**Wall-mounted maintenance bypass panel for a 20 kVA UPS**

**Who and why**
- For building technicians and UPS service firms.
- They must be able to service or replace the UPS while its load keeps running on the raw supply.

**What it must do**
- Transfer the load by hand, both ways, with no interruption.
- Cut the UPS off on both sides, in all phases and neutral.
- Protect the circuits: 80 A rating, 10 kA fault level.
- Tell the UPS that the bypass is closed, through a volt-free changeover signal.

**Fits to**
- Supply: 208/120 V, three phases and neutral.
- Wall: our standard template, four M8 bolts, 410 mm apart across and 356 mm up.
- Site wiring from below: four 1 1/4 inch conduits (supply, load, UPS input, UPS output) and one 1/2 inch for signals.
- Conductors up to 35 mm²; earths up to 16 mm² with M6 ring lugs.

**Limits**
- At most 570 mm wide, 500 mm high and 135 mm from the wall, handles included at any point of their swing.
- Goal of 10 kg before internal wiring, so that one fitter can hold it to the wall.

**Use and safety**
- Indoors, up to 35 °C, carrying 20 kVA continuously.
- IP20. A 12 mm test finger touches nothing live, with the front on or off.
- A 150 N push on any handle, or on the middle of the front, leaves no damage.
- Removable metal parts are earthed through 0.1 ohm or less when fitted.
- With the supply isolated, a failed switching device can be changed with hand tools while the panel stays on the wall.
- The front is black, to match the UPS.

**Business**
- 500 a year, middle price range.
- We are a switchgear enclosure builder. We cut, punch, fold, weld, machine and coat sheet metal, and we wire and test. Suppliers offer mouldings, castings, extrusions, cut plastics, printing and standard electrical components.

## Design

**Keeping the load alive**

At 20 kVA and 208 V the line current is 20,000 / (1.73 × 208) = 56 A. The 80 A rating therefore sizes the protection, and 56 A sets the continuous heat.

A rotary make-before-break switch would transfer with one knob, but it protects nothing, so I would still need breakers beside it. Three four-pole breakers do both jobs. SW1 feeds the UPS, SW2 is the bypass, and SW3 joins the UPS output to the load. The technician puts the UPS on its internal bypass, closes SW2, then opens SW3 and SW1. Both paths conduct for a moment, so the load never drops. An auxiliary changeover contact coupled to SW2 signals the UPS.

The supply feeds two breakers, and two breakers feed the load. I want one wire in each clamp, so the site wires can't go straight to the breakers. They land on terminals: four-clamp branch blocks for supply and load, plain blocks for the UPS, and three small ones for signals.

**One row above another**

The breakers are 108 mm wide each. With the 9 mm auxiliary contact they make a row of 333 mm. Stacked in a column, three 81 mm cases, about 42 mm above each for bent cables, and 60 mm of terminals come to 429 mm. That leaves 71 mm of the permitted 500 for every other gap and for bending the site wires. One row it is, with the terminals on a second rail below.

Eight 22 mm branch blocks, eight 16 mm blocks, three 6 mm blocks and six 9.5 mm end stops add up to 379 mm, so both rails are 380 long. Each group stands over its own conduit. Sides, wall bolts and earth leads bring the box to 510 x 445 mm.

**Twelve cables that start at the wrong end**

The internal power cables are 25 mm² copper, 80 / 25 = 3.2 A/mm², and 9 mm over the insulation. Half of them leave the breakers' upper clamps but must end at the terminals below. They could go round the ends of the row, but there they would be bundled beside the wall bolts, and those from the middle breaker would run 130 mm or more sideways and then back. I take them straight down behind the breakers.

The bend then sets the depth. Three diameters of inside radius is 27 mm, or 31.5 to the cable's middle, so the front and rear runs must be at least 63 apart. The rear run lies 6.5 mm from the wall and the clamps sit 26 in front of the rail's face. That face must therefore be at least 43.5 from the wall. I put it at 46.7, which gives 28.6 mm inside the bend.

A bracket carries the upper rail there: a hat section in 2 mm galvanised steel, 38 deep, on four legs with the cables passing between them. Two polycarbonate combs on its lips hold each cable in its own slot, about 8 mm from the steel edge.

A hand's 150 N at the outermost point of a handle, 119 mm in front of the bracket's feet, makes 17.8 N m. The studs are 92 apart, so a pair of them sees about 190 N. I estimate up to 100 MPa in the bracket, still to be tested.

**The sheet-metal body**

At 500 a year, turret punching and folding need no dedicated press tools. Folding all four sides from one blank leaves corners to close, either by welding, which burns off the zinc, or with tabs and rivets. I make back, sides and side flanges as one piece in 1.2 mm galvanised steel, and rivet in two tray-shaped end panels with 0.3 mm of play a side. The fourteen blind rivets are countersunk, so that the six in the back hold it only about 0.25 mm off the wall. The bottom panel has the conduit knockouts.

Studs clinched into the back hold the bracket, the lower rail and the earth bar. At 1.2 mm the sheet takes M5 at most, since M6 needs 1.6.

**A cover that a hand can lean on**

The cover is flat, laser-cut and powder-coated black. My estimate for 150 N at its middle is 110 MPa at the window's corners in 2 mm sheet, about half of yield. Stress goes with the inverse square of thickness, so the box's 1.2 mm would see 110 × (2/1.2)² = 306 MPa and yield. It stays at 2 mm.

The cover is located by the box, the breakers by the bracket, and both vary with their bends. A steel window with a 1 mm gap would have to follow that scatter. I cut the window at 344 x 57, well clear, and close the gap with a 1 mm polycarbonate barrier behind it. Its opening is 335 x 47 round noses of 333 x 45, and its holes give it 0.75 mm of play to be centred.

Eight M6 screws hold the cover. Toothed washers under their heads bite bare, masked seats, so the cover is bonded without a lead and comes away freely. Four die-cut labels are printed black on white. Three above the window name the switches: SW1 UPS INPUT, SW2 BYPASS and SW3 UPS OUTPUT. The fourth, 330 x 26 mm, sits just under the window and gives the order of switching in three lines, with capitals 3.5 mm high:
- To bypass: put the UPS on internal bypass, close SW2, open SW3, open SW1.
- To UPS: close SW1, start the UPS on internal bypass, close SW3, open SW2, put the UPS on inverter.
- Never have SW2 and SW3 closed together unless the UPS is on internal bypass.

**Earths**

The site earths need M6 studs, which the back can't hold. A tinned copper bar, 2 mm thick, carries four of them, plus two M5 studs for the 10 mm² leads that bond the end panels. The bar is bolted to the bare zinc of the back.

**Putting it together**

1. Press studs and nuts into the sheet parts. Slide in the end panels, with their bond leads, and rivet them.
2. Fit the lower rail, earth bar, leads, terminals and stops.
3. On the bench, rivet the combs to the bracket, add rail and breakers, clamp the formed cables and lay the long ones into the combs from behind.
4. Bolt that group in and lead the free ends into the terminals.
5. Fit barrier and labels to the cover, test the wiring, and screw the cover on.

**Check against the brief**

- Transfer without a break: missed until an interlock is added. The overlap keeps the load alive if the order is followed, but a wrong order can drop the load or set the inverter against the supply. The signal from SW2 and the order printed under the handles are the only safeguards. Before release, a key interlock must be added, and tried with the UPS, that lets SW2 and SW3 be closed together only with the UPS held on its internal bypass, yet leaves every switch free to open, so that a dead UPS can be cut off and bypassed. How it blocks the handles, and how the UPS frees its key, have still to be worked out, and the model doesn't have it. The printed order stays needed beside it, as opening SW3 or SW2 too early would still drop the load.
- UPS cut off on both sides, all poles: met by SW1 and SW3, with SW2 carrying the load.
- 80 A and 10 kA: met by the breakers' rating; the wired panel's fault withstand is to be tested.
- Bypass signal: met, one changeover contact on three terminals.
- Wall, conduits and conductors: met, with 10 mm holes on the template, knockouts of 44 and 22.2, 35 mm² clamps and M6 earth studs.
- Size: met as drawn; the interlock has still to be fitted within the limits of 570 x 500 x 135 mm. The panel measures 510 x 445 mm, or 510.5 over the rivet heads, and 120 from the wall with a handle in mid-swing.
- Mass: missed. It is 12.3 kg before wiring, against 10. The cover alone weighs 3.3 kg; 1.5 mm sheet would save 0.8 but take its stress to about 195 MPa. I keep the stiff cover: it has to come off anyway to reach the wall bolts, so the fitter lifts 12.3 - 3.3 = 9.0 kg before wiring, and without the interlock, which is still to be weighed. The miss stays open: the buyer must be asked whether the 10 kg may be counted without the cover. If not, at least 2.3 kg must come out of the cover and box.
- Heat at 20 kVA: to be tested. I estimate 40 W lost; over 0.42 m² of free surface at 5.5 W/m²K that is a 17 K rise, or 52 °C inside on a 35 °C day. The breakers' derating at that temperature needs checking.
- IP20 and test finger: met at the window, where the gap is 1 mm centred and 2 at worst. With the cover off, safety rests on the bought parts' shrouded clamps, to be checked with the finger.
- 150 N on handles and front: to be tested; the estimates for bracket and cover are below yield. The handles, and the sprung latches that hold the breakers on the rail, have none yet; their strength must be had from the supplier.
- Earth path of 0.1 ohm: to be tested on every panel. It depends on clean masking.
- Changing a breaker: to be tested. Its eight clamps open from the front, and the bent upper cables have 30 mm above them where 12 frees an end. The short lower cables must be bowed forward by hand to free theirs, and SW2 has its auxiliary contact to uncouple as well.
- Black front: met for the cover and barrier; the breakers are light grey with blue handles, the eight screws and their washers show bright zinc, and the labels are white. Whether these may show, and which black the UPS has, is a question for the buyer.
- Volume: met with punching, folding and die-cutting. Cost: not costed; parts and labour, with the interlock, must be priced against the middle range before release.

The terminal row fills its rail to within 1 mm, so there is no room for an extra circuit.

design.py (build123d, millimetres) builds the pieces and their assembly, and ends with product, the parts list, where each made piece names the folder of its shop programs. Its other words: bodies: what moves as one, the first standing still; joins: how the copies of a body hold; joints: a tree, each at 0 in the pose drawn; holds_by: the pair that keeps a setting, or hand, or load; stops: copies that meet at the end of a range; cables: drawn only; order: each copy with the way it comes from, and how far; show: about six seconds of the product at work; stands: false if it is held, hung or bolted down; mounted: what a wall, door or bench holds; set: formed after fitting; yearly: how many are made in a year; spec: the ratings, loads, sizes and flows of such a product.

FILE: design.py
"""Wall-mounted UPS maintenance bypass panel with three four-pole breakers, 80 A."""

from math import cos, radians, sin, tan

from build123d import *


# Pieces that face the front are built as they hang: X to the right, Y up, Z out from the wall.
# Box and end panels
WIDTH, HEIGHT, DEPTH = 510, 445, 100
T = 1.2  # box and end panels; all sheet is bent to an inside radius of one thickness
COVER_T = 2
BOX_DEPTH = DEPTH - COVER_T
FLANGE = 28  # mitred at the front
MITRE = FLANGE - 2 * T
PANEL_PLAY = 0.3  # at each side of an end panel, for the scatter of four bends
PANEL_X, PANEL_Y = WIDTH / 2 - T - PANEL_PLAY, (BOX_DEPTH - T) / 2  # half sizes over an end panel's flanges
PANEL_OUT = T + PANEL_Y
LONG_FLANGE, SHORT_FLANGE = 498, 2 * PANEL_Y - 5 * T  # lengths along the bends, which leave the corner reliefs
INSET = 16  # rivets and cover screws from the top and bottom edges
FIX_X = 179  # columns of rivets and studs in the back
RIVET_XS, RIVET_OUTS = (-FIX_X, 0, FIX_X), (18, 81)
RIVET_HS = (INSET, HEIGHT - INSET)
RIVET_HOLE, SINK_D, SINK_ANGLE = 4.1, 7.2, 120
BLIND_HOLE = 4.2  # under the rivets' blind ends, the largest that DIN 7337 allows
WALL_HOLE, WALL_PITCH_X, WALL_PITCH_H = 10, 410, 356  # for M8 wall bolts
WALL_HOLES = [(sx * WALL_PITCH_X / 2, (HEIGHT + sh * WALL_PITCH_H) / 2) for sx in (-1, 1) for sh in (-1, 1)]
POWER_KNOCKOUT, SIGNAL_KNOCKOUT, KNOCKOUT_RISE = 44, 22.2, 0.6  # for 1 1/4 and 1/2 inch conduit
BARRIER_STUD, BACK_STUD, EARTH_STUD = 4, 5, 6  # clinch studs, in holes of their thread's size; M6 needs sheet of 1.6, M5 of 1
CLINCH_HOLE = 8.7  # for the cover's clinch nuts M6

# Cover
COVER_R = 4
ROW_H = 331  # middle of the breaker row
WINDOW_W, WINDOW_H, WINDOW_R = 344, 57, 1
SCREW_PITCH, SCREW_X = 255, 242.5
SCREW_HOLE, BARRIER_HOLE = 7.5, 5.5  # with play to centre the window on the breakers
END_SCREWS = [(s * SCREW_PITCH / 2, h) for h in RIVET_HS for s in (-1, 1)]
SIDE_SCREWS = [(x, (HEIGHT + s * SCREW_PITCH) / 2) for x in (-SCREW_X, SCREW_X) for s in (-1, 1)]
COVER_SCREWS = END_SCREWS + SIDE_SCREWS
COVER_WASHER_T = 0.7  # eight toothed washers on masked, bare seats bond the cover, so that it comes off without a lead
BARRIER_STUD_X, BARRIER_STUD_H = 177.5, 63
BARRIER_STUDS = [(i * BARRIER_STUD_X, ROW_H + s * BARRIER_STUD_H) for i in (-1, 0, 1) for s in (-1, 1)]
BARRIER_W, BARRIER_H, BARRIER_T, BARRIER_R, BARRIER_WASHER_T = 375, 146, 1, 4, 0.8  # outline
LABEL_W, LABEL_H, LABEL_T, LABEL_R, LABEL_AT = 39, 26, 0.2, 3.5, 374
ORDER_W, ORDER_AT = 330, 2 * ROW_H - LABEL_AT  # the order of switching, as far under the window as the names are over it

# Top-hat rails EN 60715 TH35-7.5
RAIL_L, RAIL_W, RAIL_CROWN, RAIL_D, RAIL_T = 380, 35, 27, 7.5, 1
RAIL_SLOT, RAIL_PITCH = (18, 6.2), 25
RAIL_SCREW, RAIL_WASHER_T = 5, 0.6
RAIL_SCREW_XS = [3 * i * RAIL_PITCH for i in range(-2, 3)]  # the upper rail, at every third slot
TERMINAL_H = 127  # middle of the lower rail
RAIL_STUDS = [(x, TERMINAL_H) for x in RIVET_XS]

# Rail bracket: a hat section on four legs, between which the cables pass
BRACKET_L, BRACKET_CROWN, BRACKET_SPAN, BRACKET_D = 384, 60, 114, 38
BRACKET_T, BRACKET_LEG, BRACKET_LIP, BRACKET_R = 2, 26, 20, 4
COLLAR_H = 1.5  # drawn and tapped for the rail's screws
BRACKET_STUD_H, FOOT_HOLE = 46, 7  # the play takes up four bends, and sets the row to the window
BRACKET_STUDS = [(x, ROW_H + s * BRACKET_STUD_H) for x in (-FIX_X, FIX_X) for s in (-1, 1)]
CROWN_OUT = T + BRACKET_D
UPPER_OUT, LOWER_OUT = CROWN_OUT + RAIL_D, T + RAIL_D  # faces of the two rails

# Breakers to DIN 43880, from the rail's face
POLE, AUX_W = 27, 9
BREAKER_W = 4 * POLE
ROW_W = 3 * BREAKER_W + AUX_W
BREAKER_XS = [(BREAKER_W - ROW_W) / 2, AUX_W / 2, (ROW_W - BREAKER_W) / 2]  # SW1 UPS input, SW2 bypass, SW3 UPS output
AUX_X = BREAKER_XS[0] + (BREAKER_W + AUX_W) / 2
POLE_XS = [(i - 1.5) * POLE for i in range(4)]  # L1, L2, L3, N
NOSE_H, NOSE_OUT, AUX_OUT = 45, 60, 67
OPENING_W, OPENING_H = ROW_W + 2, NOSE_H + 2  # in the barrier, which passes over the handles
CASE_H, SHOULDER, HEEL = 81, 44, 4
CLAMP_W, CLAMP_DEPTH, CABLE_OUT = 12, 12, 26  # one tunnel at each end of a pole, for one cable
AUX_CLAMP_OUTS = (34, 24, 14)  # contacts 11, 12, 14
PIVOT_H, PIVOT_OUT, THROW = -8.5, 57, 45
TOGGLE_W, TOGGLE_R, STEM_T, AXLE_D = 11, 6.2, 6.4, 3
HANDLE_REACH, HANDLE_R, HANDLE_L, CLIP_L = 11, 4, 107, 34

# Cable guides: a comb on each lip of the bracket, whose slots the back of the box closes
POWER_D, REAR_RUN = 9, 6.5  # the cables from the upper clamps, and their middle from the wall
GUIDE_L, GUIDE_T, GUIDE_R, GUIDE_SLOT = BRACKET_L - 2 * BRACKET_LEG - 2, 2, 1, POWER_D + 1
GUIDE_FOOT, GUIDE_TOP = T + 1, CROWN_OUT - 2 * BRACKET_T  # its edges, from the wall
GUIDE_SLOT_XS = [breaker + pole for breaker in BREAKER_XS for pole in POLE_XS]
GUIDE_RIVET_XS, GUIDE_RIVET_OUT, GUIDE_HOLE = (-140, 0, 140), 27, 4.5
GUIDE_FACE = BRACKET_CROWN / 2 + GUIDE_T  # from the middle of the row

# Field terminals, from the left: UPS input, supply, signal, load, UPS output
POWER_TERMINAL = dict(width=16, length=60, high=58, entry=23, bore=11)
SIGNAL_TERMINAL = dict(width=6, length=48, high=40, entry=20, bore=3.5)
BRANCH_W, BRANCH_L, BRANCH_NOSE, BRANCH_SHOULDER, BRANCH_OUT, BRANCH_BORE = 22, 60, 36, 28, 50, 10.5  # supply and load each branch to two breakers
LOWER_TIER, UPPER_TIER = (-4.5, BRANCH_L, 16), (4.5, BRANCH_NOSE, 35)  # a pair of clamps: to the side, length over the mouths, from the rail
STOP_W, STOP_L, STOP_OUT = 9.5, 50, 28
SIGNAL_XS = [i * SIGNAL_TERMINAL["width"] for i in (-1, 0, 1)]
INNER_STOP_X = (3 * SIGNAL_TERMINAL["width"] + STOP_W) / 2
MIDDLE_STOP_X = INNER_STOP_X + STOP_W + 4 * BRANCH_W
OUTER_STOP_X = MIDDLE_STOP_X + STOP_W + 4 * POWER_TERMINAL["width"]
LOWER_STOP_XS = sorted(s * x for s in (-1, 1) for x in (INNER_STOP_X, MIDDLE_STOP_X, OUTER_STOP_X))
BRANCH_X, UPS_X = (INNER_STOP_X + MIDDLE_STOP_X) / 2, (MIDDLE_STOP_X + OUTER_STOP_X) / 2
SUPPLY_XS, LOAD_XS = ([s * BRANCH_X + (i - 1.5) * BRANCH_W for i in range(4)] for s in (-1, 1))
UPS_IN_XS, UPS_OUT_XS = ([s * UPS_X + (i - 1.5) * POWER_TERMINAL["width"] for i in range(4)] for s in (-1, 1))
KNOCKOUTS = [(x, POWER_KNOCKOUT) for x in (-UPS_X, -BRANCH_X, BRANCH_X, UPS_X)] + [(0, SIGNAL_KNOCKOUT)]

# Earthing: a flat bar on the two studs in the back, and a lead from it to each end panel
EARTH_X, EARTH_H, EARTH_STUD_PITCH, EARTH_HOLE = 148, 70, 27, 5.5
EARTH_STUDS = [(EARTH_X, EARTH_H + s * EARTH_STUD_PITCH / 2) for s in (-1, 1)]
WIRE_STUD_PITCH, BAR_BOND_X, BAR_BOND_PITCH = 20, 175, 18
WIRE_STUDS = [(EARTH_X - i * WIRE_STUD_PITCH, EARTH_H) for i in range(1, 5)]  # the field earths' lugs point down to their conduits
BAR_BONDS = [(BAR_BOND_X, EARTH_H + i * BAR_BOND_PITCH) for i in range(2)]  # the end panels' leads leave to the right, clear of the wall bolt
COPPER_T, EARTH_W, EARTH_EDGE, EARTH_R = 2, 52, 10, 4
EARTH_LEFT, EARTH_RIGHT = WIRE_STUDS[-1][0] - EARTH_EDGE - EARTH_X, BAR_BOND_X + EARTH_EDGE - EARTH_X  # its ends, from the fixing holes
EARTH_BAR_HOLES = ((EARTH_STUDS, EARTH_HOLE), (WIRE_STUDS, EARTH_STUD), (BAR_BONDS, BACK_STUD))
EARTH_OUT = T + COPPER_T
BOND_X = 232  # a stud in each end panel's rear flange
LUG_W, LUG_T, LUG_REACH, LUG_BARREL = 11, 2, 20.5, 6.8
BOND_WASHER_T, EARTH_WASHER_T = 1.2, 1.5

UP = (Align.CENTER, Align.CENTER, Align.MIN)
DOWN = (Align.CENTER, Align.CENTER, Align.MAX)
BACK_RIVETS = [Location((x, h, 0), (180, 0, 0)) for h in RIVET_HS for x in RIVET_XS]  # heads in the box, facing outward
SIDE_RIVETS = [Location((s * WIDTH / 2, h, out), (0, s * 90, 0)) for s in (-1, 1) for h in RIVET_HS for out in RIVET_OUTS]


def bent(t, *middle):
    """Section of a bent sheet, from the corners of its middle line."""
    with BuildSketch() as section:
        with BuildLine():
            FilletPolyline(*middle, radius=1.5 * t)
        trace(line_width=t)
    return section.sketch


def mirrored(*half):
    """The corners of a symmetric section, from its right half."""
    return [(-u, v) for u, v in reversed(half)] + list(half)


def make_box():
    side, front = (WIDTH - T) / 2, BOX_DEPTH - T / 2
    edge = WIDTH / 2 - FLANGE
    with BuildPart() as box:
        with BuildSketch(Plane.XZ):
            add(bent(T, *mirrored((side, T / 2), (side, front), (edge, front))))
        extrude(amount=-HEIGHT)
        with BuildSketch(Plane.XY.offset(BOX_DEPTH)):
            Polygon(*mirrored((edge, MITRE), (edge + MITRE, 0)), align=None)
            Polygon(*mirrored((edge + MITRE, HEIGHT), (edge, HEIGHT - MITRE)), align=None)
            with Locations(*SIDE_SCREWS):
                Circle(CLINCH_HOLE / 2)
        extrude(amount=-T, mode=Mode.SUBTRACT)
        with BuildSketch():
            for places, d in ((WALL_HOLES, WALL_HOLE), (BRACKET_STUDS + RAIL_STUDS + EARTH_STUDS, BACK_STUD)):
                with Locations(*places):
                    Circle(d / 2)
        extrude(amount=T, mode=Mode.SUBTRACT)
        with Locations(*BACK_RIVETS, *SIDE_RIVETS):
            CounterSinkHole(RIVET_HOLE / 2, SINK_D / 2, depth=2 * T, counter_sink_angle=SINK_ANGLE)
    return box.part


def make_tray(bond_x):
    """A tray that lies on its outer face, with its front flange toward -Y."""
    end = LONG_FLANGE / 2
    with BuildPart() as panel:
        for plane, half, length in ((Plane.YZ, PANEL_Y, LONG_FLANGE), (Plane.XZ, PANEL_X, SHORT_FLANGE)):
            with BuildSketch(plane):
                add(bent(T, *mirrored((half - T / 2, T / 2), (half - T / 2, FLANGE))))
            extrude(amount=length / 2, both=True)
        with BuildSketch(Plane.XZ.offset(PANEL_Y)):
            Polygon((end, FLANGE - MITRE), (end, FLANGE), (end - MITRE, FLANGE), align=None)
            mirror(about=Plane.YZ)
            with Locations((0, INSET)), GridLocations(SCREW_PITCH, 0, 2, 1):
                Circle(CLINCH_HOLE / 2)
        extrude(amount=-T, mode=Mode.SUBTRACT)
        with BuildSketch(Plane.XZ.offset(-PANEL_Y)):
            with Locations(*[(x, INSET) for x in RIVET_XS]):
                Circle(BLIND_HOLE / 2)
            with Locations((bond_x, INSET)):
                Circle(BACK_STUD / 2)
        extrude(amount=T, mode=Mode.SUBTRACT)
        with BuildSketch(Plane.YZ):
            with Locations(*[(PANEL_OUT - out, INSET) for out in RIVET_OUTS]):
                Circle(BLIND_HOLE / 2)
        extrude(amount=PANEL_X, both=True, mode=Mode.SUBTRACT)
    return panel.part


def make_top_panel():
    return make_tray(-BOND_X)


def make_bottom_panel():
    with BuildPart() as panel:
        add(make_tray(BOND_X))
        for x, d in KNOCKOUTS:  # cut round but for a tab, and drawn sheared half through
            with Locations((x, 0, 0)):
                Cylinder(d / 2, T + KNOCKOUT_RISE, align=UP)
                Cylinder(d / 2, KNOCKOUT_RISE, align=UP, mode=Mode.SUBTRACT)
    return panel.part


def make_cover():
    with BuildPart() as cover:
        with BuildSketch():
            with Locations((0, HEIGHT / 2)):
                RectangleRounded(WIDTH, HEIGHT, COVER_R)
            with Locations((0, ROW_H)):
                RectangleRounded(WINDOW_W, WINDOW_H, WINDOW_R, mode=Mode.SUBTRACT)
        extrude(amount=COVER_T)
        with Locations(*COVER_SCREWS):
            Hole(SCREW_HOLE / 2)
        with Locations(*BARRIER_STUDS):
            Hole(BARRIER_STUD / 2)
    return cover.part


def make_barrier():
    with BuildPart() as barrier:
        with BuildSketch():
            RectangleRounded(BARRIER_W, BARRIER_H, BARRIER_R)
            RectangleRounded(OPENING_W, OPENING_H, BARRIER_T / 2, mode=Mode.SUBTRACT)
        extrude(amount=BARRIER_T)
        with GridLocations(BARRIER_STUD_X, 2 * BARRIER_STUD_H, 3, 2):
            Hole(BARRIER_HOLE / 2)
    return barrier.part


def make_label(width=LABEL_W):
    with BuildPart() as label:
        with BuildSketch():
            RectangleRounded(width, LABEL_H, LABEL_R)
        extrude(amount=LABEL_T)
    return label.part


def make_order_label():
    return make_label(ORDER_W)


def make_rail_bracket():
    web, foot = (BRACKET_CROWN - BRACKET_T) / 2, BRACKET_T / 2
    with BuildPart() as bracket:
        with BuildSketch(Plane.YZ):
            add(bent(BRACKET_T, *mirrored((web, BRACKET_D - foot), (web, foot), (BRACKET_SPAN / 2, foot))))
        extrude(amount=BRACKET_L / 2, both=True)
        with BuildSketch(Plane.XZ):  # the cables' way, which leaves a stiffening lip
            RectangleRounded(BRACKET_L - 2 * BRACKET_LEG, 2 * (BRACKET_D - BRACKET_LIP), BRACKET_R)
        extrude(amount=BRACKET_SPAN / 2, both=True, mode=Mode.SUBTRACT)
        fillet(bracket.edges().filter_by(Axis.Z).filter_by(lambda e: abs(e.center().Y) > BRACKET_SPAN / 2 - T), BRACKET_R)
        with GridLocations(2 * FIX_X, 2 * BRACKET_STUD_H, 2, 2):
            Hole(FOOT_HOLE / 2)
        with Locations(*[(x, 0, BRACKET_D - BRACKET_T) for x in RAIL_SCREW_XS]):
            Cylinder((RAIL_SCREW + BRACKET_T) / 2, COLLAR_H, align=DOWN)
            Hole(RAIL_SCREW / 2)
        with Locations(*[Location((x, 0, GUIDE_RIVET_OUT - T), (90, 0, 0)) for x in GUIDE_RIVET_XS]):
            Hole(RIVET_HOLE / 2)
    return bracket.part


def make_cable_guide():
    """Lies flat, with Y measured from the wall."""
    with BuildPart() as guide:
        with BuildSketch() as comb:
            with Locations((0, (GUIDE_FOOT + GUIDE_TOP) / 2)):
                RectangleRounded(GUIDE_L, GUIDE_TOP - GUIDE_FOOT, GUIDE_R)
            with Locations(*[(x, 0) for x in GUIDE_SLOT_XS]):
                RectangleRounded(GUIDE_SLOT, 2 * REAR_RUN + GUIDE_SLOT, POWER_D / 2, mode=Mode.SUBTRACT)
            fillet(comb.vertices().group_by(Axis.Y)[0].sort_by(Axis.X)[1:-1], GUIDE_R)
        extrude(amount=GUIDE_T)
        with Locations(*[(x, GUIDE_RIVET_OUT) for x in GUIDE_RIVET_XS]):
            Hole(GUIDE_HOLE / 2)
    return guide.part


def make_earth_bar():
    with BuildPart() as bar:
        with BuildSketch():
            with Locations(((EARTH_LEFT + EARTH_RIGHT) / 2, 0)):
                RectangleRounded(EARTH_RIGHT - EARTH_LEFT, EARTH_W, EARTH_R)
        extrude(amount=COPPER_T)
        for places, d in EARTH_BAR_HOLES:
            with Locations((-EARTH_X, -EARTH_H)), Locations(*places):
                Hole(d / 2)
    return bar.part


# Bought parts
def make_rail():
    web, lip = (RAIL_CROWN - RAIL_T) / 2, RAIL_D - RAIL_T / 2
    with BuildPart() as rail:
        with BuildSketch(Plane.YZ):
            add(bent(RAIL_T, *mirrored((web, RAIL_T / 2), (web, lip), (RAIL_W / 2, lip))))
        extrude(amount=RAIL_L / 2, both=True)
        with BuildSketch():
            with GridLocations(RAIL_PITCH, 0, RAIL_L // RAIL_PITCH, 1):
                SlotOverall(*RAIL_SLOT)
        extrude(amount=RAIL_T, mode=Mode.SUBTRACT)
    return rail.part


def rail_unit(length, shoulder, nose_length, nose):
    """Side of a unit for the TH35 rail: a hook over the upper lip, a sprung latch behind the lower."""
    lip = RAIL_W / 2
    with BuildSketch() as side:
        Polygon(*mirrored((length / 2, -HEEL), (length / 2, shoulder), (nose_length / 2, shoulder), (nose_length / 2, nose)), align=None)
        fillet(side.vertices().group_by(Axis.Y)[-1], 1.5)
        Polygon((lip, 0), (-lip, 0), (-lip, -RAIL_T), (0.7 - lip, -RAIL_T), (-lip - 0.3, -HEEL),
                (lip - 2, -HEEL), (lip - 2, -RAIL_T - 0.6), (lip, -RAIL_T), align=None, mode=Mode.SUBTRACT)
        with Locations((-lip - 2.2, -HEEL)):  # two slits free the latch's arm
            Rectangle(1.4, 13, align=(Align.CENTER, Align.MIN), mode=Mode.SUBTRACT)
        with Locations((0.5 - lip, 0)):
            Rectangle(1, 13 - HEEL, align=(Align.CENTER, Align.MIN), mode=Mode.SUBTRACT)
    return side.sketch


def screw_well(d):
    """The room over a sunk, slotted clamp screw."""
    with BuildPart() as well:
        Cylinder(d / 2, d / 2, align=DOWN)
        Box(0.8 * d, 0.15 * d, 0.7 * d, align=DOWN)
    return well.part


def make_breaker():
    with BuildPart() as case:
        with BuildSketch(Plane.YZ):
            add(rail_unit(CASE_H, SHOULDER, NOSE_H, NOSE_OUT))
        extrude(amount=BREAKER_W / 2, both=True)
        chamfer([e for e in case.edges() if e.center().Z > SHOULDER + 1 and abs(e.center().X) > POLE], 0.4)
        with Locations(*[(x, PIVOT_H, PIVOT_OUT) for x in POLE_XS]):  # stepped cheeks beside each toggle
            Cylinder(6, 23, rotation=(0, 90, 0))
            Cylinder(6.8, 16.5, rotation=(0, 90, 0))
        with BuildSketch(*[Plane.YZ.shift_origin((0, PIVOT_H, PIVOT_OUT)).offset(x) for x in POLE_XS]):
            Circle(TOGGLE_R + 0.2)
            for angle in (-THROW, 0, THROW):  # the slot's ends stop the toggle
                Rectangle(STEM_T, HANDLE_REACH, rotation=angle, align=(Align.CENTER, Align.MIN))
        extrude(amount=TOGGLE_W / 2 + 0.2, both=True, mode=Mode.SUBTRACT)
        with Locations((0, PIVOT_H, PIVOT_OUT)):
            Cylinder(AXLE_D / 2 + 0.05, BREAKER_W - 8, rotation=(0, 90, 0), mode=Mode.SUBTRACT)
        with Locations(*[(x + 8.5, 3.7, NOSE_OUT) for x in POLE_XS]):  # status windows, without their flags
            Box(8, 2.4, 1, align=DOWN, mode=Mode.SUBTRACT)
        with Locations((0, 0, NOSE_OUT - 3.5)), GridLocations(BREAKER_W, NOSE_H - 9, 2, 2):  # case rivets
            Cylinder(1.3, 1.6, rotation=(0, 90, 0), mode=Mode.SUBTRACT)
        with GridLocations(POLE, CASE_H - CLAMP_DEPTH, 4, 2):  # pockets of the screw clamps
            with Locations((0, 0, CABLE_OUT)):
                Box(CLAMP_W, CLAMP_DEPTH, CLAMP_W, mode=Mode.SUBTRACT)
            with Locations((0, 0, SHOULDER)):
                add(screw_well(9), mode=Mode.SUBTRACT)
    return case.part


def make_handle():
    with BuildPart() as handle:
        with GridLocations(POLE, 0, 4, 1):
            Cylinder(TOGGLE_R, TOGGLE_W, rotation=(0, 90, 0))
            Box(TOGGLE_W, STEM_T, HANDLE_REACH, align=UP)
        Cylinder(AXLE_D / 2, BREAKER_W - 8.4, rotation=(0, 90, 0))
        with Locations((0, 0, HANDLE_REACH)):
            Cylinder(HANDLE_R, HANDLE_L, rotation=(0, 90, 0))
        fillet([e for e in handle.edges() if abs(e.center().X) > HANDLE_L / 2 - 0.1], 0.8)
        with Locations((0, 0, HANDLE_REACH)), GridLocations(HANDLE_L, 0, 2, 1):  # ends of the tie pin
            Cylinder(1.5, 3, rotation=(0, 90, 0), mode=Mode.SUBTRACT)
        with Locations((0, 0, HANDLE_REACH + HANDLE_R)), GridLocations(63, 0, 2, 1):
            Box(4.5, 1.5, 2.4, mode=Mode.SUBTRACT)
    return handle.part

def make_handle_clip():
    with BuildPart() as clip:
        with BuildSketch(Plane.YZ):
            with Locations((0, HANDLE_REACH + 2)):
                RectangleRounded(10.4, 6.4, 2)
            with Locations((0, HANDLE_REACH)):
                Circle(HANDLE_R, mode=Mode.SUBTRACT)
            with Locations((0, HANDLE_REACH + 5.5)), GridLocations(2.6, 0, 3, 1):  # finger ribs
                Circle(0.7, mode=Mode.SUBTRACT)
        extrude(amount=CLIP_L / 2, both=True)
    return clip.part


def make_auxiliary_contact():
    with BuildPart() as aux:
        with BuildSketch(Plane.YZ):
            add(rail_unit(CASE_H, SHOULDER, NOSE_H, AUX_OUT))
        extrude(amount=AUX_W / 2, both=True)
        with Locations(*[(0, (CLAMP_DEPTH - CASE_H) / 2, out) for out in AUX_CLAMP_OUTS]):
            Cylinder(2, CLAMP_DEPTH, rotation=(90, 0, 0), mode=Mode.SUBTRACT)
        with Locations((0, CLAMP_DEPTH / 2 - CASE_H / 2, SHOULDER)):
            add(screw_well(5), mode=Mode.SUBTRACT)
    return aux.part

def make_terminal(width, length, high, entry, bore):
    with BuildPart() as terminal:
        with BuildSketch(Plane.YZ):
            add(rail_unit(length, 0.7 * high, 0.7 * length, high))
        extrude(amount=width / 2, both=True)
        with Locations((0, 0, entry)), GridLocations(0, length - CLAMP_DEPTH, 1, 2):
            Cylinder(bore / 2, CLAMP_DEPTH, rotation=(90, 0, 0), mode=Mode.SUBTRACT)
        with Locations((0, 0, high)), GridLocations(0, 0.4 * length, 1, 2):
            add(screw_well(0.65 * width), mode=Mode.SUBTRACT)
    return terminal.part


def make_branch_terminal():
    """One pole with four clamps; the tiers are staggered, so that a driver passes the upper cable."""
    with BuildPart() as terminal:
        with BuildSketch(Plane.YZ):
            add(rail_unit(BRANCH_L, BRANCH_SHOULDER, BRANCH_NOSE, BRANCH_OUT))
        extrude(amount=BRANCH_W / 2, both=True)
        for (x, length, entry), top in ((LOWER_TIER, BRANCH_SHOULDER), (UPPER_TIER, BRANCH_OUT)):
            with GridLocations(0, length - CLAMP_DEPTH, 1, 2):
                with Locations((x, 0, entry)):
                    Cylinder(BRANCH_BORE / 2, CLAMP_DEPTH, rotation=(90, 0, 0), mode=Mode.SUBTRACT)
                with Locations((x, 0, top)):
                    add(screw_well(8), mode=Mode.SUBTRACT)
    return terminal.part


def make_end_stop():
    with BuildPart() as stop:
        with BuildSketch(Plane.YZ):
            add(rail_unit(STOP_L, STOP_OUT / 2, STOP_L / 2, STOP_OUT))
        extrude(amount=STOP_W / 2, both=True)
        with Locations((0, 0, STOP_OUT)):
            add(screw_well(6), mode=Mode.SUBTRACT)
    return stop.part


def make_screw(d, length, head, high):
    """Pan head with cross recess, ISO 7045."""
    with BuildPart() as screw:
        with BuildSketch(Plane.XZ):
            with BuildLine():
                Polyline((0, high), (0, -length), (0.4 * d, -length), (d / 2, 0.1 * d - length), (d / 2, 0), (head / 2, 0), (head / 2, 0.45 * high))
                RadiusArc((head / 2, 0.45 * high), (0.3 * head, high), -0.3 * head)
                Line((0.3 * head, high), (0, high))
            make_face()
        revolve(axis=Axis.Z)
        with BuildSketch(Plane.XZ, Plane.YZ):
            Polygon(*mirrored((0.12 * d, 0.3 * high), (0.28 * head, high)), align=None)
        extrude(amount=0.1 * d, both=True, mode=Mode.SUBTRACT)
    return screw.part


def make_clinch_nut(d, body, high):
    with BuildPart() as nut:
        Cylinder(body / 2, high, align=UP)
        Cylinder(CLINCH_HOLE / 2, 0.9, align=DOWN)
        Hole(d / 2)
    return nut.part


def make_stud(d, length):
    # A clinch stud's flush head is drawn at the shank's size
    with BuildPart() as stud:
        Cylinder(d / 2, length, align=UP)
        chamfer(stud.edges().group_by(Axis.Z)[-1], 0.1 * d)
    return stud.part


def make_nut(d, flats, high):
    with BuildPart() as nut:
        with BuildSketch():
            RegularPolygon(flats / 2, 6, major_radius=False)
        extrude(amount=high)
        Hole(d / 2)
    return nut.part


def make_flange_nut(d, flats, high, flange):
    # DIN 6923; the teeth under the flange are left plain
    with BuildPart() as nut:
        add(make_nut(d, flats, high))
        Cylinder(flange / 2, d / 5, align=UP)
        Hole(d / 2)
    return nut.part


def make_lock_nut(d, flats, hexagon, collar, high):
    with BuildPart() as nut:
        add(make_nut(d, flats, hexagon))
        Cylinder(collar / 2, high, align=UP)
        Hole(d / 2)
    return nut.part


def make_washer(bore, outside, t, teeth=0):
    # Toothed and conical washers are drawn pressed flat
    with BuildPart() as washer:
        Cylinder(outside / 2, t, align=UP)
        Hole(bore / 2)
        if teeth:
            with PolarLocations(outside / 2, teeth):
                Box(outside / 5, t, t, align=UP, mode=Mode.SUBTRACT)
    return washer.part


def make_rivet(grip, domed=False):
    """Blind rivet 4, DIN 7337, as set: countersunk, or with a dome head."""
    sink = (SINK_D - 4) / 2 / tan(radians(SINK_ANGLE / 2))
    head = ((1.2, 1.7), (4.2, 0.6), (4.2, 0), (2, 0)) if domed else ((1.2, 0.25), (3.75, 0.15), (SINK_D / 2, 0), (2, -sink))
    with BuildPart() as rivet:
        with BuildSketch(Plane.XZ):
            Polygon((0, -1), (1.2, -1), *head, (2, -grip), (2.9, -grip - 0.2), (2.9, -grip - 1.6), (2, -grip - 4), (0, -grip - 4), align=None)
        revolve(axis=Axis.Z)
    return rivet.part


def make_ring_lug():
    with BuildPart() as lug:
        with BuildSketch():
            Circle(LUG_W / 2)
            Rectangle(LUG_REACH, 0.85 * LUG_BARREL, align=(Align.MIN, Align.CENTER))
            Circle(2.65, mode=Mode.SUBTRACT)
        extrude(amount=LUG_T)
        with BuildSketch(Plane.YZ.offset(LUG_REACH)):
            with Locations((0, LUG_BARREL / 2)):
                Circle(LUG_BARREL / 2)
                Circle(LUG_BARREL / 2 - LUG_T / 2, mode=Mode.SUBTRACT)
        extrude(amount=-9)
    return lug.part


def at(x, h, out):
    """The place of a piece that faces out from the wall, which is the plane y = 0."""
    return Location((x, -out, h), (90, 0, 0))


INWARD = Rot(180, 0, 0)
HANDLES = [at(x, ROW_H + PIVOT_H, UPPER_OUT + PIVOT_OUT) * Rot(THROW, 0, 0) for x in BREAKER_XS]
BONDS = [at(BOND_X, h, 2 * T) * Rot(0, 0, turn) for h, turn in zip(RIVET_HS, (90, -90))] + [at(*place, EARTH_OUT) for place in BAR_BONDS]  # seats of the lugs
BARRIER_SEATS = [at(*place, BOX_DEPTH - BARRIER_T) * INWARD for place in BARRIER_STUDS]

if __name__ == "__main__":
    rail, breaker, handle, clip = make_rail(), make_breaker(), make_handle(), make_handle_clip()
    power_terminal, signal_terminal, stop = make_terminal(**POWER_TERMINAL), make_terminal(**SIGNAL_TERMINAL), make_end_stop()
    branch_terminal, guide, lug, label = make_branch_terminal(), make_cable_guide(), make_ring_lug(), make_label()
    screw_m6, toothed_m6, clinch_m6 = make_screw(6, 10, 12, 4.6), make_washer(6.4, 11, COVER_WASHER_T, teeth=12), make_clinch_nut(6, 11, 4)
    screw_m5, toothed_m5 = make_screw(RAIL_SCREW, 8, 9.5, 3.7), make_washer(5.3, 10, RAIL_WASHER_T, teeth=11)
    long_m5, short_m5, flange_m5 = make_stud(BACK_STUD, 10), make_stud(BACK_STUD, 8), make_flange_nut(5, 8, 5, 11.8)
    stud_m6, conical_m6, nut_m6 = make_stud(EARTH_STUD, 15), make_washer(6.4, 14, EARTH_WASHER_T), make_nut(6, 10, 5.2)
    stud_m5, conical_m5, nut_m5 = make_stud(BACK_STUD, 12), make_washer(5.3, 11, BOND_WASHER_T), make_nut(5, 8, 4.7)
    stud_m4, washer_m4, nut_m4 = make_stud(BARRIER_STUD, 10), make_washer(4.3, 9, BARRIER_WASHER_T), make_lock_nut(4, 7, 3.2, 6.6, 5)
    back_rivet, side_rivet, guide_rivet = make_rivet(2 * T), make_rivet(2 * T + PANEL_PLAY), make_rivet(GUIDE_T + BRACKET_T, domed=True)
    assembly = Compound(children=[
        at(0, 0, 0) * make_box(),  # Box-1
        Location((0, -PANEL_OUT, HEIGHT), (0, 180, 0)) * make_top_panel(),  # Top panel-1
        Location((0, -PANEL_OUT, 0)) * make_bottom_panel(),  # Bottom panel-1
        *[at(0, 0, 0) * seat * back_rivet for seat in BACK_RIVETS],  # Rivet
        *[at(0, 0, 0) * seat * side_rivet for seat in SIDE_RIVETS],  # Side rivet
        *[at(*place, BOX_DEPTH - T) * INWARD * clinch_m6 for place in COVER_SCREWS],  # Cover nut
        at(0, ROW_H, T) * make_rail_bracket(),  # Rail bracket-1
        *[at(0, h, 0) * Rot(90, 0, 0) * guide for h in (ROW_H - BRACKET_CROWN / 2, ROW_H + GUIDE_FACE)],  # Cable guide
        *[at(x, ROW_H + s * GUIDE_FACE, GUIDE_RIVET_OUT) * Rot(-s * 90, 0, 0) * guide_rivet for s in (-1, 1) for x in GUIDE_RIVET_XS],  # Guide rivet
        *[at(*place, 0) * long_m5 for place in BRACKET_STUDS + EARTH_STUDS],  # Back stud
        *[at(*place, T + BRACKET_T) * flange_m5 for place in BRACKET_STUDS],  # Back nut
        *[at(*place, EARTH_OUT) * flange_m5 for place in EARTH_STUDS],  # Back nut
        at(0, ROW_H, CROWN_OUT) * rail,  # Rail-1
        *[at(x, ROW_H, CROWN_OUT + RAIL_T) * toothed_m5 for x in RAIL_SCREW_XS],  # Rail washer
        *[at(x, ROW_H, CROWN_OUT + RAIL_T + RAIL_WASHER_T) * screw_m5 for x in RAIL_SCREW_XS],  # Rail screw
        at(0, TERMINAL_H, T) * rail,  # Rail-2
        *[at(*place, 0) * short_m5 for place in RAIL_STUDS],  # Rail stud
        *[at(*place, T + RAIL_T) * flange_m5 for place in RAIL_STUDS],  # Rail nut
        *[at(x, ROW_H, UPPER_OUT) * breaker for x in BREAKER_XS],  # Breaker
        *[place * handle for place in HANDLES],  # Breaker handle
        *[place * clip for place in HANDLES],  # Handle clip
        at(AUX_X, ROW_H, UPPER_OUT) * make_auxiliary_contact(),  # Auxiliary contact-1
        *[at(x, TERMINAL_H, LOWER_OUT) * power_terminal for x in UPS_IN_XS + UPS_OUT_XS],  # Power terminal
        *[at(x, TERMINAL_H, LOWER_OUT) * branch_terminal for x in SUPPLY_XS + LOAD_XS],  # Branch terminal
        *[at(x, TERMINAL_H, LOWER_OUT) * signal_terminal for x in SIGNAL_XS],  # Signal terminal
        *[at(s * (ROW_W + STOP_W) / 2, ROW_H, UPPER_OUT) * stop for s in (-1, 1)],  # End stop
        *[at(x, TERMINAL_H, LOWER_OUT) * stop for x in LOWER_STOP_XS],  # End stop
        at(EARTH_X, EARTH_H, T) * make_earth_bar(),  # Earth bar-1
        *[at(*place, T) * stud_m6 for place in WIRE_STUDS],  # Earth stud
        *[at(*place, EARTH_OUT) * conical_m6 for place in WIRE_STUDS],  # Earth washer
        *[at(*place, EARTH_OUT + EARTH_WASHER_T) * nut_m6 for place in WIRE_STUDS],  # Earth nut
        *[at(*place, T) * stud_m5 for place in [(BOND_X, h) for h in RIVET_HS] + BAR_BONDS],  # Bond stud
        *[seat * lug for seat in BONDS],  # Earth ring terminal
        *[seat * Pos(Z=LUG_T) * conical_m5 for seat in BONDS],  # Bond washer
        *[seat * Pos(Z=LUG_T + BOND_WASHER_T) * nut_m5 for seat in BONDS],  # Bond nut
        at(0, 0, BOX_DEPTH) * make_cover(),  # Cover-1
        at(0, ROW_H, BOX_DEPTH - BARRIER_T) * make_barrier(),  # Barrier-1
        *[at(*place, DEPTH) * INWARD * stud_m4 for place in BARRIER_STUDS],  # Barrier stud
        *[seat * washer_m4 for seat in BARRIER_SEATS],  # Barrier washer
        *[seat * Pos(Z=BARRIER_WASHER_T) * nut_m4 for seat in BARRIER_SEATS],  # Barrier nut
        *[at(*place, DEPTH) * toothed_m6 for place in COVER_SCREWS],  # Cover washer
        *[at(*place, DEPTH + COVER_WASHER_T) * screw_m6 for place in COVER_SCREWS],  # Cover screw
        *[at(x, LABEL_AT, DEPTH) * label for x in BREAKER_XS],  # Label
        at(0, ORDER_AT, DEPTH) * make_order_label(),  # Order label-1
    ])


# Wiring, fine-stranded for 600 V and 105 C: power 25 mm2, signal 0.75, bonds 10
# Every clamp takes one wire, in a crimped ferrule; the ferrules are left undrawn
SIGNAL_D, BOND_D = 2.5, 6.3
RISE, FALL, LEFT, RIGHT = [0, 0, 1], [0, 0, -1], [-1, 0, 0], [1, 0, 0]
FRONT_RUN = UPPER_OUT + CABLE_OUT
LEAD_IN = 4  # straight, before each clamp
CLAMP_H, CLEAR_H = CASE_H / 2 - CLAMP_DEPTH, CASE_H / 2 + LEAD_IN


def cable(d, finish, *points):
    return {"d": d, "finish": finish, "through": [["frame", [x, -out, h], way] for x, h, out, way in points]}


def drop(x, h, out, clamp, bow):
    """One sweep down into a terminal's clamp; the bow takes it in front of the wires that it crosses, or behind them."""
    end_x, length, entry = clamp
    mouth, end_out = TERMINAL_H + length / 2, LOWER_OUT + entry
    way = Vector(1.5 * (end_x - x), 1.5 * (out - end_out), mouth + LEAD_IN - h).normalized()
    return ((x, h, out, FALL), ((x + end_x) / 2, (h + mouth + LEAD_IN) / 2, (out + end_out) / 2 + bow, list(way)),
            (end_x, mouth + LEAD_IN, end_out, FALL), (end_x, mouth - CLAMP_DEPTH, end_out, FALL))


def upper_cable(x, clamp, bow):
    """From a breaker's upper clamp down through both guides; bent on a former to 3.2 diameters inside, where EN 50565-1 asks 3."""
    r = (FRONT_RUN - REAR_RUN) / 2
    arch = [(x, ROW_H + CLEAR_H + r * sin(a), REAR_RUN + r + r * cos(a), [0, sin(a), cos(a)]) for a in map(radians, range(0, 181, 45))]
    return cable(POWER_D, "black plastic", (x, ROW_H + CLAMP_H, FRONT_RUN, RISE), *arch, *drop(x, ROW_H - GUIDE_FACE, REAR_RUN, clamp, bow))


def lower_cable(x, clamp, bow, out=FRONT_RUN, d=POWER_D, finish="black plastic"):
    return cable(d, finish, (x, ROW_H - CLAMP_H, out, FALL), *drop(x, ROW_H - CLEAR_H, out, clamp, bow))


def bond_lead(h, sign, bar_h):
    """From the lug on an end panel, along the right side and round to the earth bar."""
    out, bar_x = 2 * T + LUG_BARREL / 2, BAR_BOND_X + LUG_REACH
    start, turn = h + sign * LUG_REACH, bar_h - sign * (BOND_X - bar_x)
    straight = [(BOND_X, turn, out, [0, 0, sign])] if sign * (turn - start) > 0 else []
    return cable(BOND_D, "#6fae2f plastic", (BOND_X, start, out, [0, 0, sign]), *straight, (bar_x, bar_h, EARTH_OUT + LUG_BARREL / 2, LEFT))


POWER_CLAMP, SIGNAL_CLAMP = ((0, terminal["length"], terminal["entry"]) for terminal in (POWER_TERMINAL, SIGNAL_TERMINAL))
CIRCUITS = (  # the breaker and its end, the terminals and their clamp, the bow
    (0, upper_cable, SUPPLY_XS, LOWER_TIER, -5), (0, lower_cable, UPS_IN_XS, POWER_CLAMP, 0),
    (1, upper_cable, SUPPLY_XS, UPPER_TIER, 1), (1, lower_cable, LOAD_XS, LOWER_TIER, 4),
    (2, upper_cable, UPS_OUT_XS, POWER_CLAMP, 0), (2, lower_cable, LOAD_XS, UPPER_TIER, 12))
SIGNAL_BOW = 30


def copies(name, last, first=1, step=1):
    return [f"{name}-{i}" for i in range(first, last + 1, step)]


def put(names, way, travel=30):
    return {"put": names, "from": way, "travel": travel}


def clip_on(names, h, out):
    """Hooked over the rail's upper lip and swung down until the latch snaps."""
    return {"put": names, "turn": {"at": [0, -out, h + RAIL_W / 2], "axis": [1, 0, 0], "angle": -8}, "path": [[0, 0, 3], [0, -DEPTH, 0]]}


def made(name, material, finish):
    return {"folder": name.lower().replace(" ", "_"), "material": material, "finish": finish}


def washer(name, grams):
    return {"bought": name, "material": "spring steel", "finish": "zinc steel", "grams": grams}


FRONT, REAR = [0, -1, 0], [0, 1, 0]
SWITCHES = (1, 2, 3)
HAND = 150  # a hand's full force; a breaker closes with 60 or less
UNITS = [[f"Breaker-{i}", f"Breaker handle-{i}", f"Handle clip-{i}"] for i in SWITCHES]
BREAKER = "circuit breaker for TH35 rail, 4 poles, 80 A, curve C, 10 kA, 415 V, with screw clamp terminals"
BOX_STUDS = copies("Back stud", 6) + copies("Rail stud", 3)
TERMINALS = (("Power terminal", 8), ("Branch terminal", 8), ("Signal terminal", 3))
LOWER_ROW = [copy for name, count in TERMINALS for copy in copies(name, count)] + copies("End stop", 8, 3)
BOND_STACK = ("Earth ring terminal", "Bond washer", "Bond nut")
RIVET = {"bought": "blind rivet 4 x 6, countersunk, zinc steel, grip 1.5 to 3", "material": "cold-heading steel C10C", "finish": "zinc steel", "grams": 1, "set": True}
FLANGE_NUT = {"bought": "serrated flange nut M5, class 8, zinc plated, DIN 6923", "material": "steel, class 8", "finish": "zinc steel", "grams": 2.1,
              "threads": [{"male": False, "d": 5, "pitch": 0.8, "from": [0, 0, 0], "to": [0, 0, 5]}]}


def panel_steps(name, i):
    return [{"put": [name]}, put(copies("Cover nut", 2 * i, 2 * i - 1), REAR, 10), put([f"Bond stud-{i}"], REAR),
            *[put([f"{part}-{i}"], FRONT, 15) for part in BOND_STACK]]


product = {
    "name": "UPS maintenance bypass panel, three breakers, 80 A",
    "yearly": 500,
    "pieces": {
        **{name: made(name, "galvanised steel DX51D", "zinc steel") for name in ("Box", "Top panel", "Bottom panel", "Rail bracket")},
        "Earth bar": made("Earth bar", "copper", "tin"),
        "Cover": made("Cover", "galvanised steel DX51D", "#262626 paint"),  # the masked seats are zinc, and don't rust
        **{name: made(name, "PC V0", "#262626 plastic") for name in ("Barrier", "Cable guide")},
        **{name: made(name, "PET", "white plastic") for name in ("Label", "Order label")},  # printed black
        "Breaker": {"bought": BREAKER, "material": "PA6 V0", "finish": "#dddcd8 plastic", "grams": 600},
        "Breaker handle": {"bought": BREAKER, "material": "PA6 V0", "finish": "#4a94dc plastic", "grams": 12},
        "Handle clip": {"bought": BREAKER, "material": "PC", "finish": "#c4cfe0 plastic", "grams": 1},
        "Auxiliary contact": {"bought": "auxiliary contact for TH35 rail, 1 changeover, 6 A, 230 V", "material": "PA6 V0", "finish": "#dddcd8 plastic", "grams": 40},
        "Power terminal": {"bought": "screw terminal block for TH35 rail, 35 mm2, 125 A, 1000 V", "material": "PA6 V0", "finish": "grey plastic", "grams": 57},
        "Branch terminal": {"bought": "branch terminal block for TH35 rail, 1 pole, 4 screw clamps of 35 mm2, finger-safe, 125 A, 690 V", "material": "PA6 V0", "finish": "grey plastic", "grams": 85},
        "Signal terminal": {"bought": "screw terminal block for TH35 rail, 2.5 mm2, 24 A, 800 V", "material": "PA6 V0", "finish": "grey plastic", "grams": 8},
        "End stop": {"bought": "screw end clamp for TH35 rail, 9.5 wide", "material": "PA6 V0", "finish": "grey plastic", "grams": 9},
        "Rail": {"bought": "top-hat rail EN 60715 TH35-7.5, slotted, 380 long", "material": "steel DC01", "finish": "zinc steel", "grams": 120},
        **dict.fromkeys(("Rivet", "Side rivet"), RIVET),
        "Guide rivet": {"bought": "blind rivet 4 x 8, dome, aluminium, grip 3 to 5", "material": "aluminium AlMg3.5", "finish": "aluminium", "grams": 0.7, "set": True},
        "Cover screw": {"bought": "ISO7045 M6x10", "finish": "zinc steel"},
        "Cover nut": {"bought": "CLINCH M6"},
        "Rail screw": {"bought": "ISO7045 M5x8", "finish": "zinc steel"},
        "Cover washer": washer("toothed lock washer M6, DIN 6798 A, zinc plated", 0.3),
        "Rail washer": washer("toothed lock washer M5, DIN 6798 A, zinc plated", 0.2),
        "Earth stud": {"bought": "STUD M6x15"},
        "Bond stud": {"bought": "STUD M5x12"},
        "Back stud": {"bought": "STUD M5x10"},
        "Rail stud": {"bought": "STUD M5x8"},
        "Barrier stud": {"bought": "STUD M4x10", "finish": "#303030 paint"},  # only the head is coated, with the cover; the thread is bare
        "Earth washer": washer("conical spring washer M6, DIN 6796, zinc plated", 1.4),
        "Bond washer": washer("conical spring washer M5, DIN 6796, zinc plated", 0.7),
        "Barrier washer": {"bought": "ISO7089 M4"},
        "Barrier nut": {"bought": "ISO10511 M4"},  # stays locked if the plastic creeps
        "Earth nut": {"bought": "ISO4032 M6"},
        "Bond nut": {"bought": "ISO4032 M5"},
        **dict.fromkeys(("Back nut", "Rail nut"), FLANGE_NUT),
        "Earth ring terminal": {"bought": "bare ring terminal 10 mm2, M5", "material": "copper, tinned", "finish": "tin", "grams": 3.6},
    },
    "bodies": {"frame": ["Box-1"], **{f"handle {i}": [f"Breaker handle-{i}", f"Handle clip-{i}"] for i in SWITCHES}},

    "joins": [
        # Studs and nuts are clinched: the press drives the sheet into a groove in their shanks
        *[[name, "Box-1", "press"] for name in BOX_STUDS + copies("Cover nut", 8, 5)],
        *[[name, "Bottom panel-1", "press"] for name in copies("Cover nut", 2) + ["Bond stud-1"]],
        *[[name, "Top panel-1", "press"] for name in copies("Cover nut", 4, 3) + ["Bond stud-2"]],
        *[[name, "Earth bar-1", "press"] for name in copies("Earth stud", 4) + copies("Bond stud", 4, 3)],
        *[[name, "Cover-1", "press"] for name in copies("Barrier stud", 6)],
        *[[f"Handle clip-{i}", f"Breaker handle-{i}", "clamp"] for i in SWITCHES],  # comes sprung over the bar
        *[[name, "Cover-1", "glue"] for name in copies("Label", 3) + ["Order label-1"]],
        # End stops snap on, and their screws then grip the rail; the auxiliary contact also hooks into the side of SW2
        *[[name, "Rail-1", "snap"] for name in copies("Breaker", 3) + ["Auxiliary contact-1"] + copies("End stop", 2)],
        *[[name, "Rail-2", "snap"] for name in LOWER_ROW],
    ],
    # Off at 0, on at the far end: a spring inside the breaker goes over centre and holds the handle at these two only
    # A pin in the handle of SW2 works the auxiliary contact; it is left inside the bought units
    "joints": [{"name": f"SW{i}", "type": "hinge", "on": "frame", "moves": f"handle {i}", "at": list(place.position), "axis": [-1, 0, 0],
                "range": [0, 2 * THROW], "holds_by": [f"Breaker-{i}", f"Breaker handle-{i}"]} for i, place in zip(SWITCHES, HANDLES)],
    "stops": [{"joint": f"SW{i}", "at": end, "between": [f"Breaker handle-{i}", f"Breaker-{i}"]} for i in SWITCHES for end in (0, 2 * THROW)],

    "cables": [
        *[run(BREAKER_XS[i] + pole, (x + side, length, entry), bow) for i, run, xs, (side, length, entry), bow in CIRCUITS for pole, x in zip(POLE_XS, xs)],
        *[lower_cable(AUX_X, (x, *SIGNAL_CLAMP[1:]), SIGNAL_BOW, UPPER_OUT + out, SIGNAL_D, "red plastic") for out, x in zip(AUX_CLAMP_OUTS, SIGNAL_XS)],
        *[bond_lead(h, sign, bar_h) for h, sign, (_, bar_h) in zip(RIVET_HS, (1, -1), BAR_BONDS)],
    ],
    "order": [
        {"put": ["Box-1"]},
        put(BOX_STUDS, REAR),
        put(copies("Cover nut", 8, 5), REAR, 10),
        # The bond leads come with both lugs crimped on, and go in with their panels
        {"group": "bottom", "steps": panel_steps("Bottom panel-1", 1)},
        put(["@bottom"], FALL, 45),
        {"group": "top", "steps": panel_steps("Top panel-1", 2)},
        put(["@top"], RISE, 45),
        put(copies("Rivet", 6), REAR),
        put(copies("Side rivet", 4), LEFT),
        put(copies("Side rivet", 8, 5), RIGHT),
        put(["Rail-2"], FRONT, DEPTH),
        put(copies("Rail nut", 3), FRONT, DEPTH),
        {"group": "earth", "steps": [{"put": ["Earth bar-1"]}, put(copies("Earth stud", 4) + copies("Bond stud", 4, 3), REAR),
                                     put(copies("Earth washer", 4), FRONT), put(copies("Earth nut", 4), FRONT)]},
        put(["@earth"], FRONT, DEPTH),
        put(copies("Back nut", 6, 5), FRONT, DEPTH),
        *[put(copies(part, 4, 3), FRONT, DEPTH) for part in BOND_STACK],
        clip_on(copies("End stop", 8, 3), TERMINAL_H, LOWER_OUT),
        *[clip_on([copy for name, count in TERMINALS for copy in copies(name, count, first, 2)], TERMINAL_H, LOWER_OUT) for first in (1, 2)],
        {"group": "breakers", "steps": [
            {"put": ["Rail bracket-1"]},
            *[put(names, way) for i, way in ((1, FALL), (2, RISE)) for names in ([f"Cable guide-{i}"], copies("Guide rivet", 3 * i, 3 * i - 2))],
            put(["Rail-1"], FRONT),
            put(copies("Rail washer", 5), FRONT),
            put(copies("Rail screw", 5), FRONT),
            {"group": "bypass", "steps": [{"put": UNITS[1]}, put(["Auxiliary contact-1"], LEFT)]},
            *[clip_on(unit, ROW_H, UPPER_OUT) for unit in (["@bypass"], UNITS[0], UNITS[2])],
            clip_on(copies("End stop", 2), ROW_H, UPPER_OUT)]},
        # On the bench, the formed cables are clamped in the breakers and laid into the guides from behind; they go in with the group
        put(["@breakers"], FRONT, DEPTH),
        put(copies("Back nut", 4), FRONT, DEPTH),
        # The cables' free ends now go into the terminals; the cover gets its studs before its powder coat
        {"group": "cover", "steps": [
            {"put": ["Cover-1"]},
            put(copies("Barrier stud", 6), FRONT),
            put(["Barrier-1"], REAR),
            put(copies("Barrier washer", 6), REAR),
            put(copies("Barrier nut", 6), REAR),
            put(copies("Label", 3) + ["Order label-1"], FRONT)]},
        put(["@cover"], FRONT, 40),
        put(copies("Cover washer", 8), FRONT),
        put(copies("Cover screw", 8), FRONT),
    ],
    # Start the UPS and put it on load; with the UPS on its internal bypass close SW2, and only after that cut the UPS off.
    "show": [{"move": {joint: angle}, "seconds": 1.2} for joint, angle in (("SW1", 2 * THROW), ("SW3", 2 * THROW), ("SW2", 2 * THROW), ("SW3", 0), ("SW1", 0))],
    "stands": False,
    "mounted": ["Box-1"],
    "spec": {
        "size": [WIDTH, None, HEIGHT], "grams": 12300, "volts": 208, "watts": 20000, "ip": 20,  # the watts pass through; about 40 stay as heat
        "mates": [["Box-1", f"holes {WALL_PITCH_X}"]],  # two such pairs, WALL_PITCH_H apart, in the maker's own pattern
        "loads": [*[{"joint": f"SW{i}", "newtons": HAND} for i in SWITCHES], {"on": "Cover-1", "newtons": HAND, "way": REAR, "at": [0, -DEPTH, HEIGHT / 2]}],
    },
}
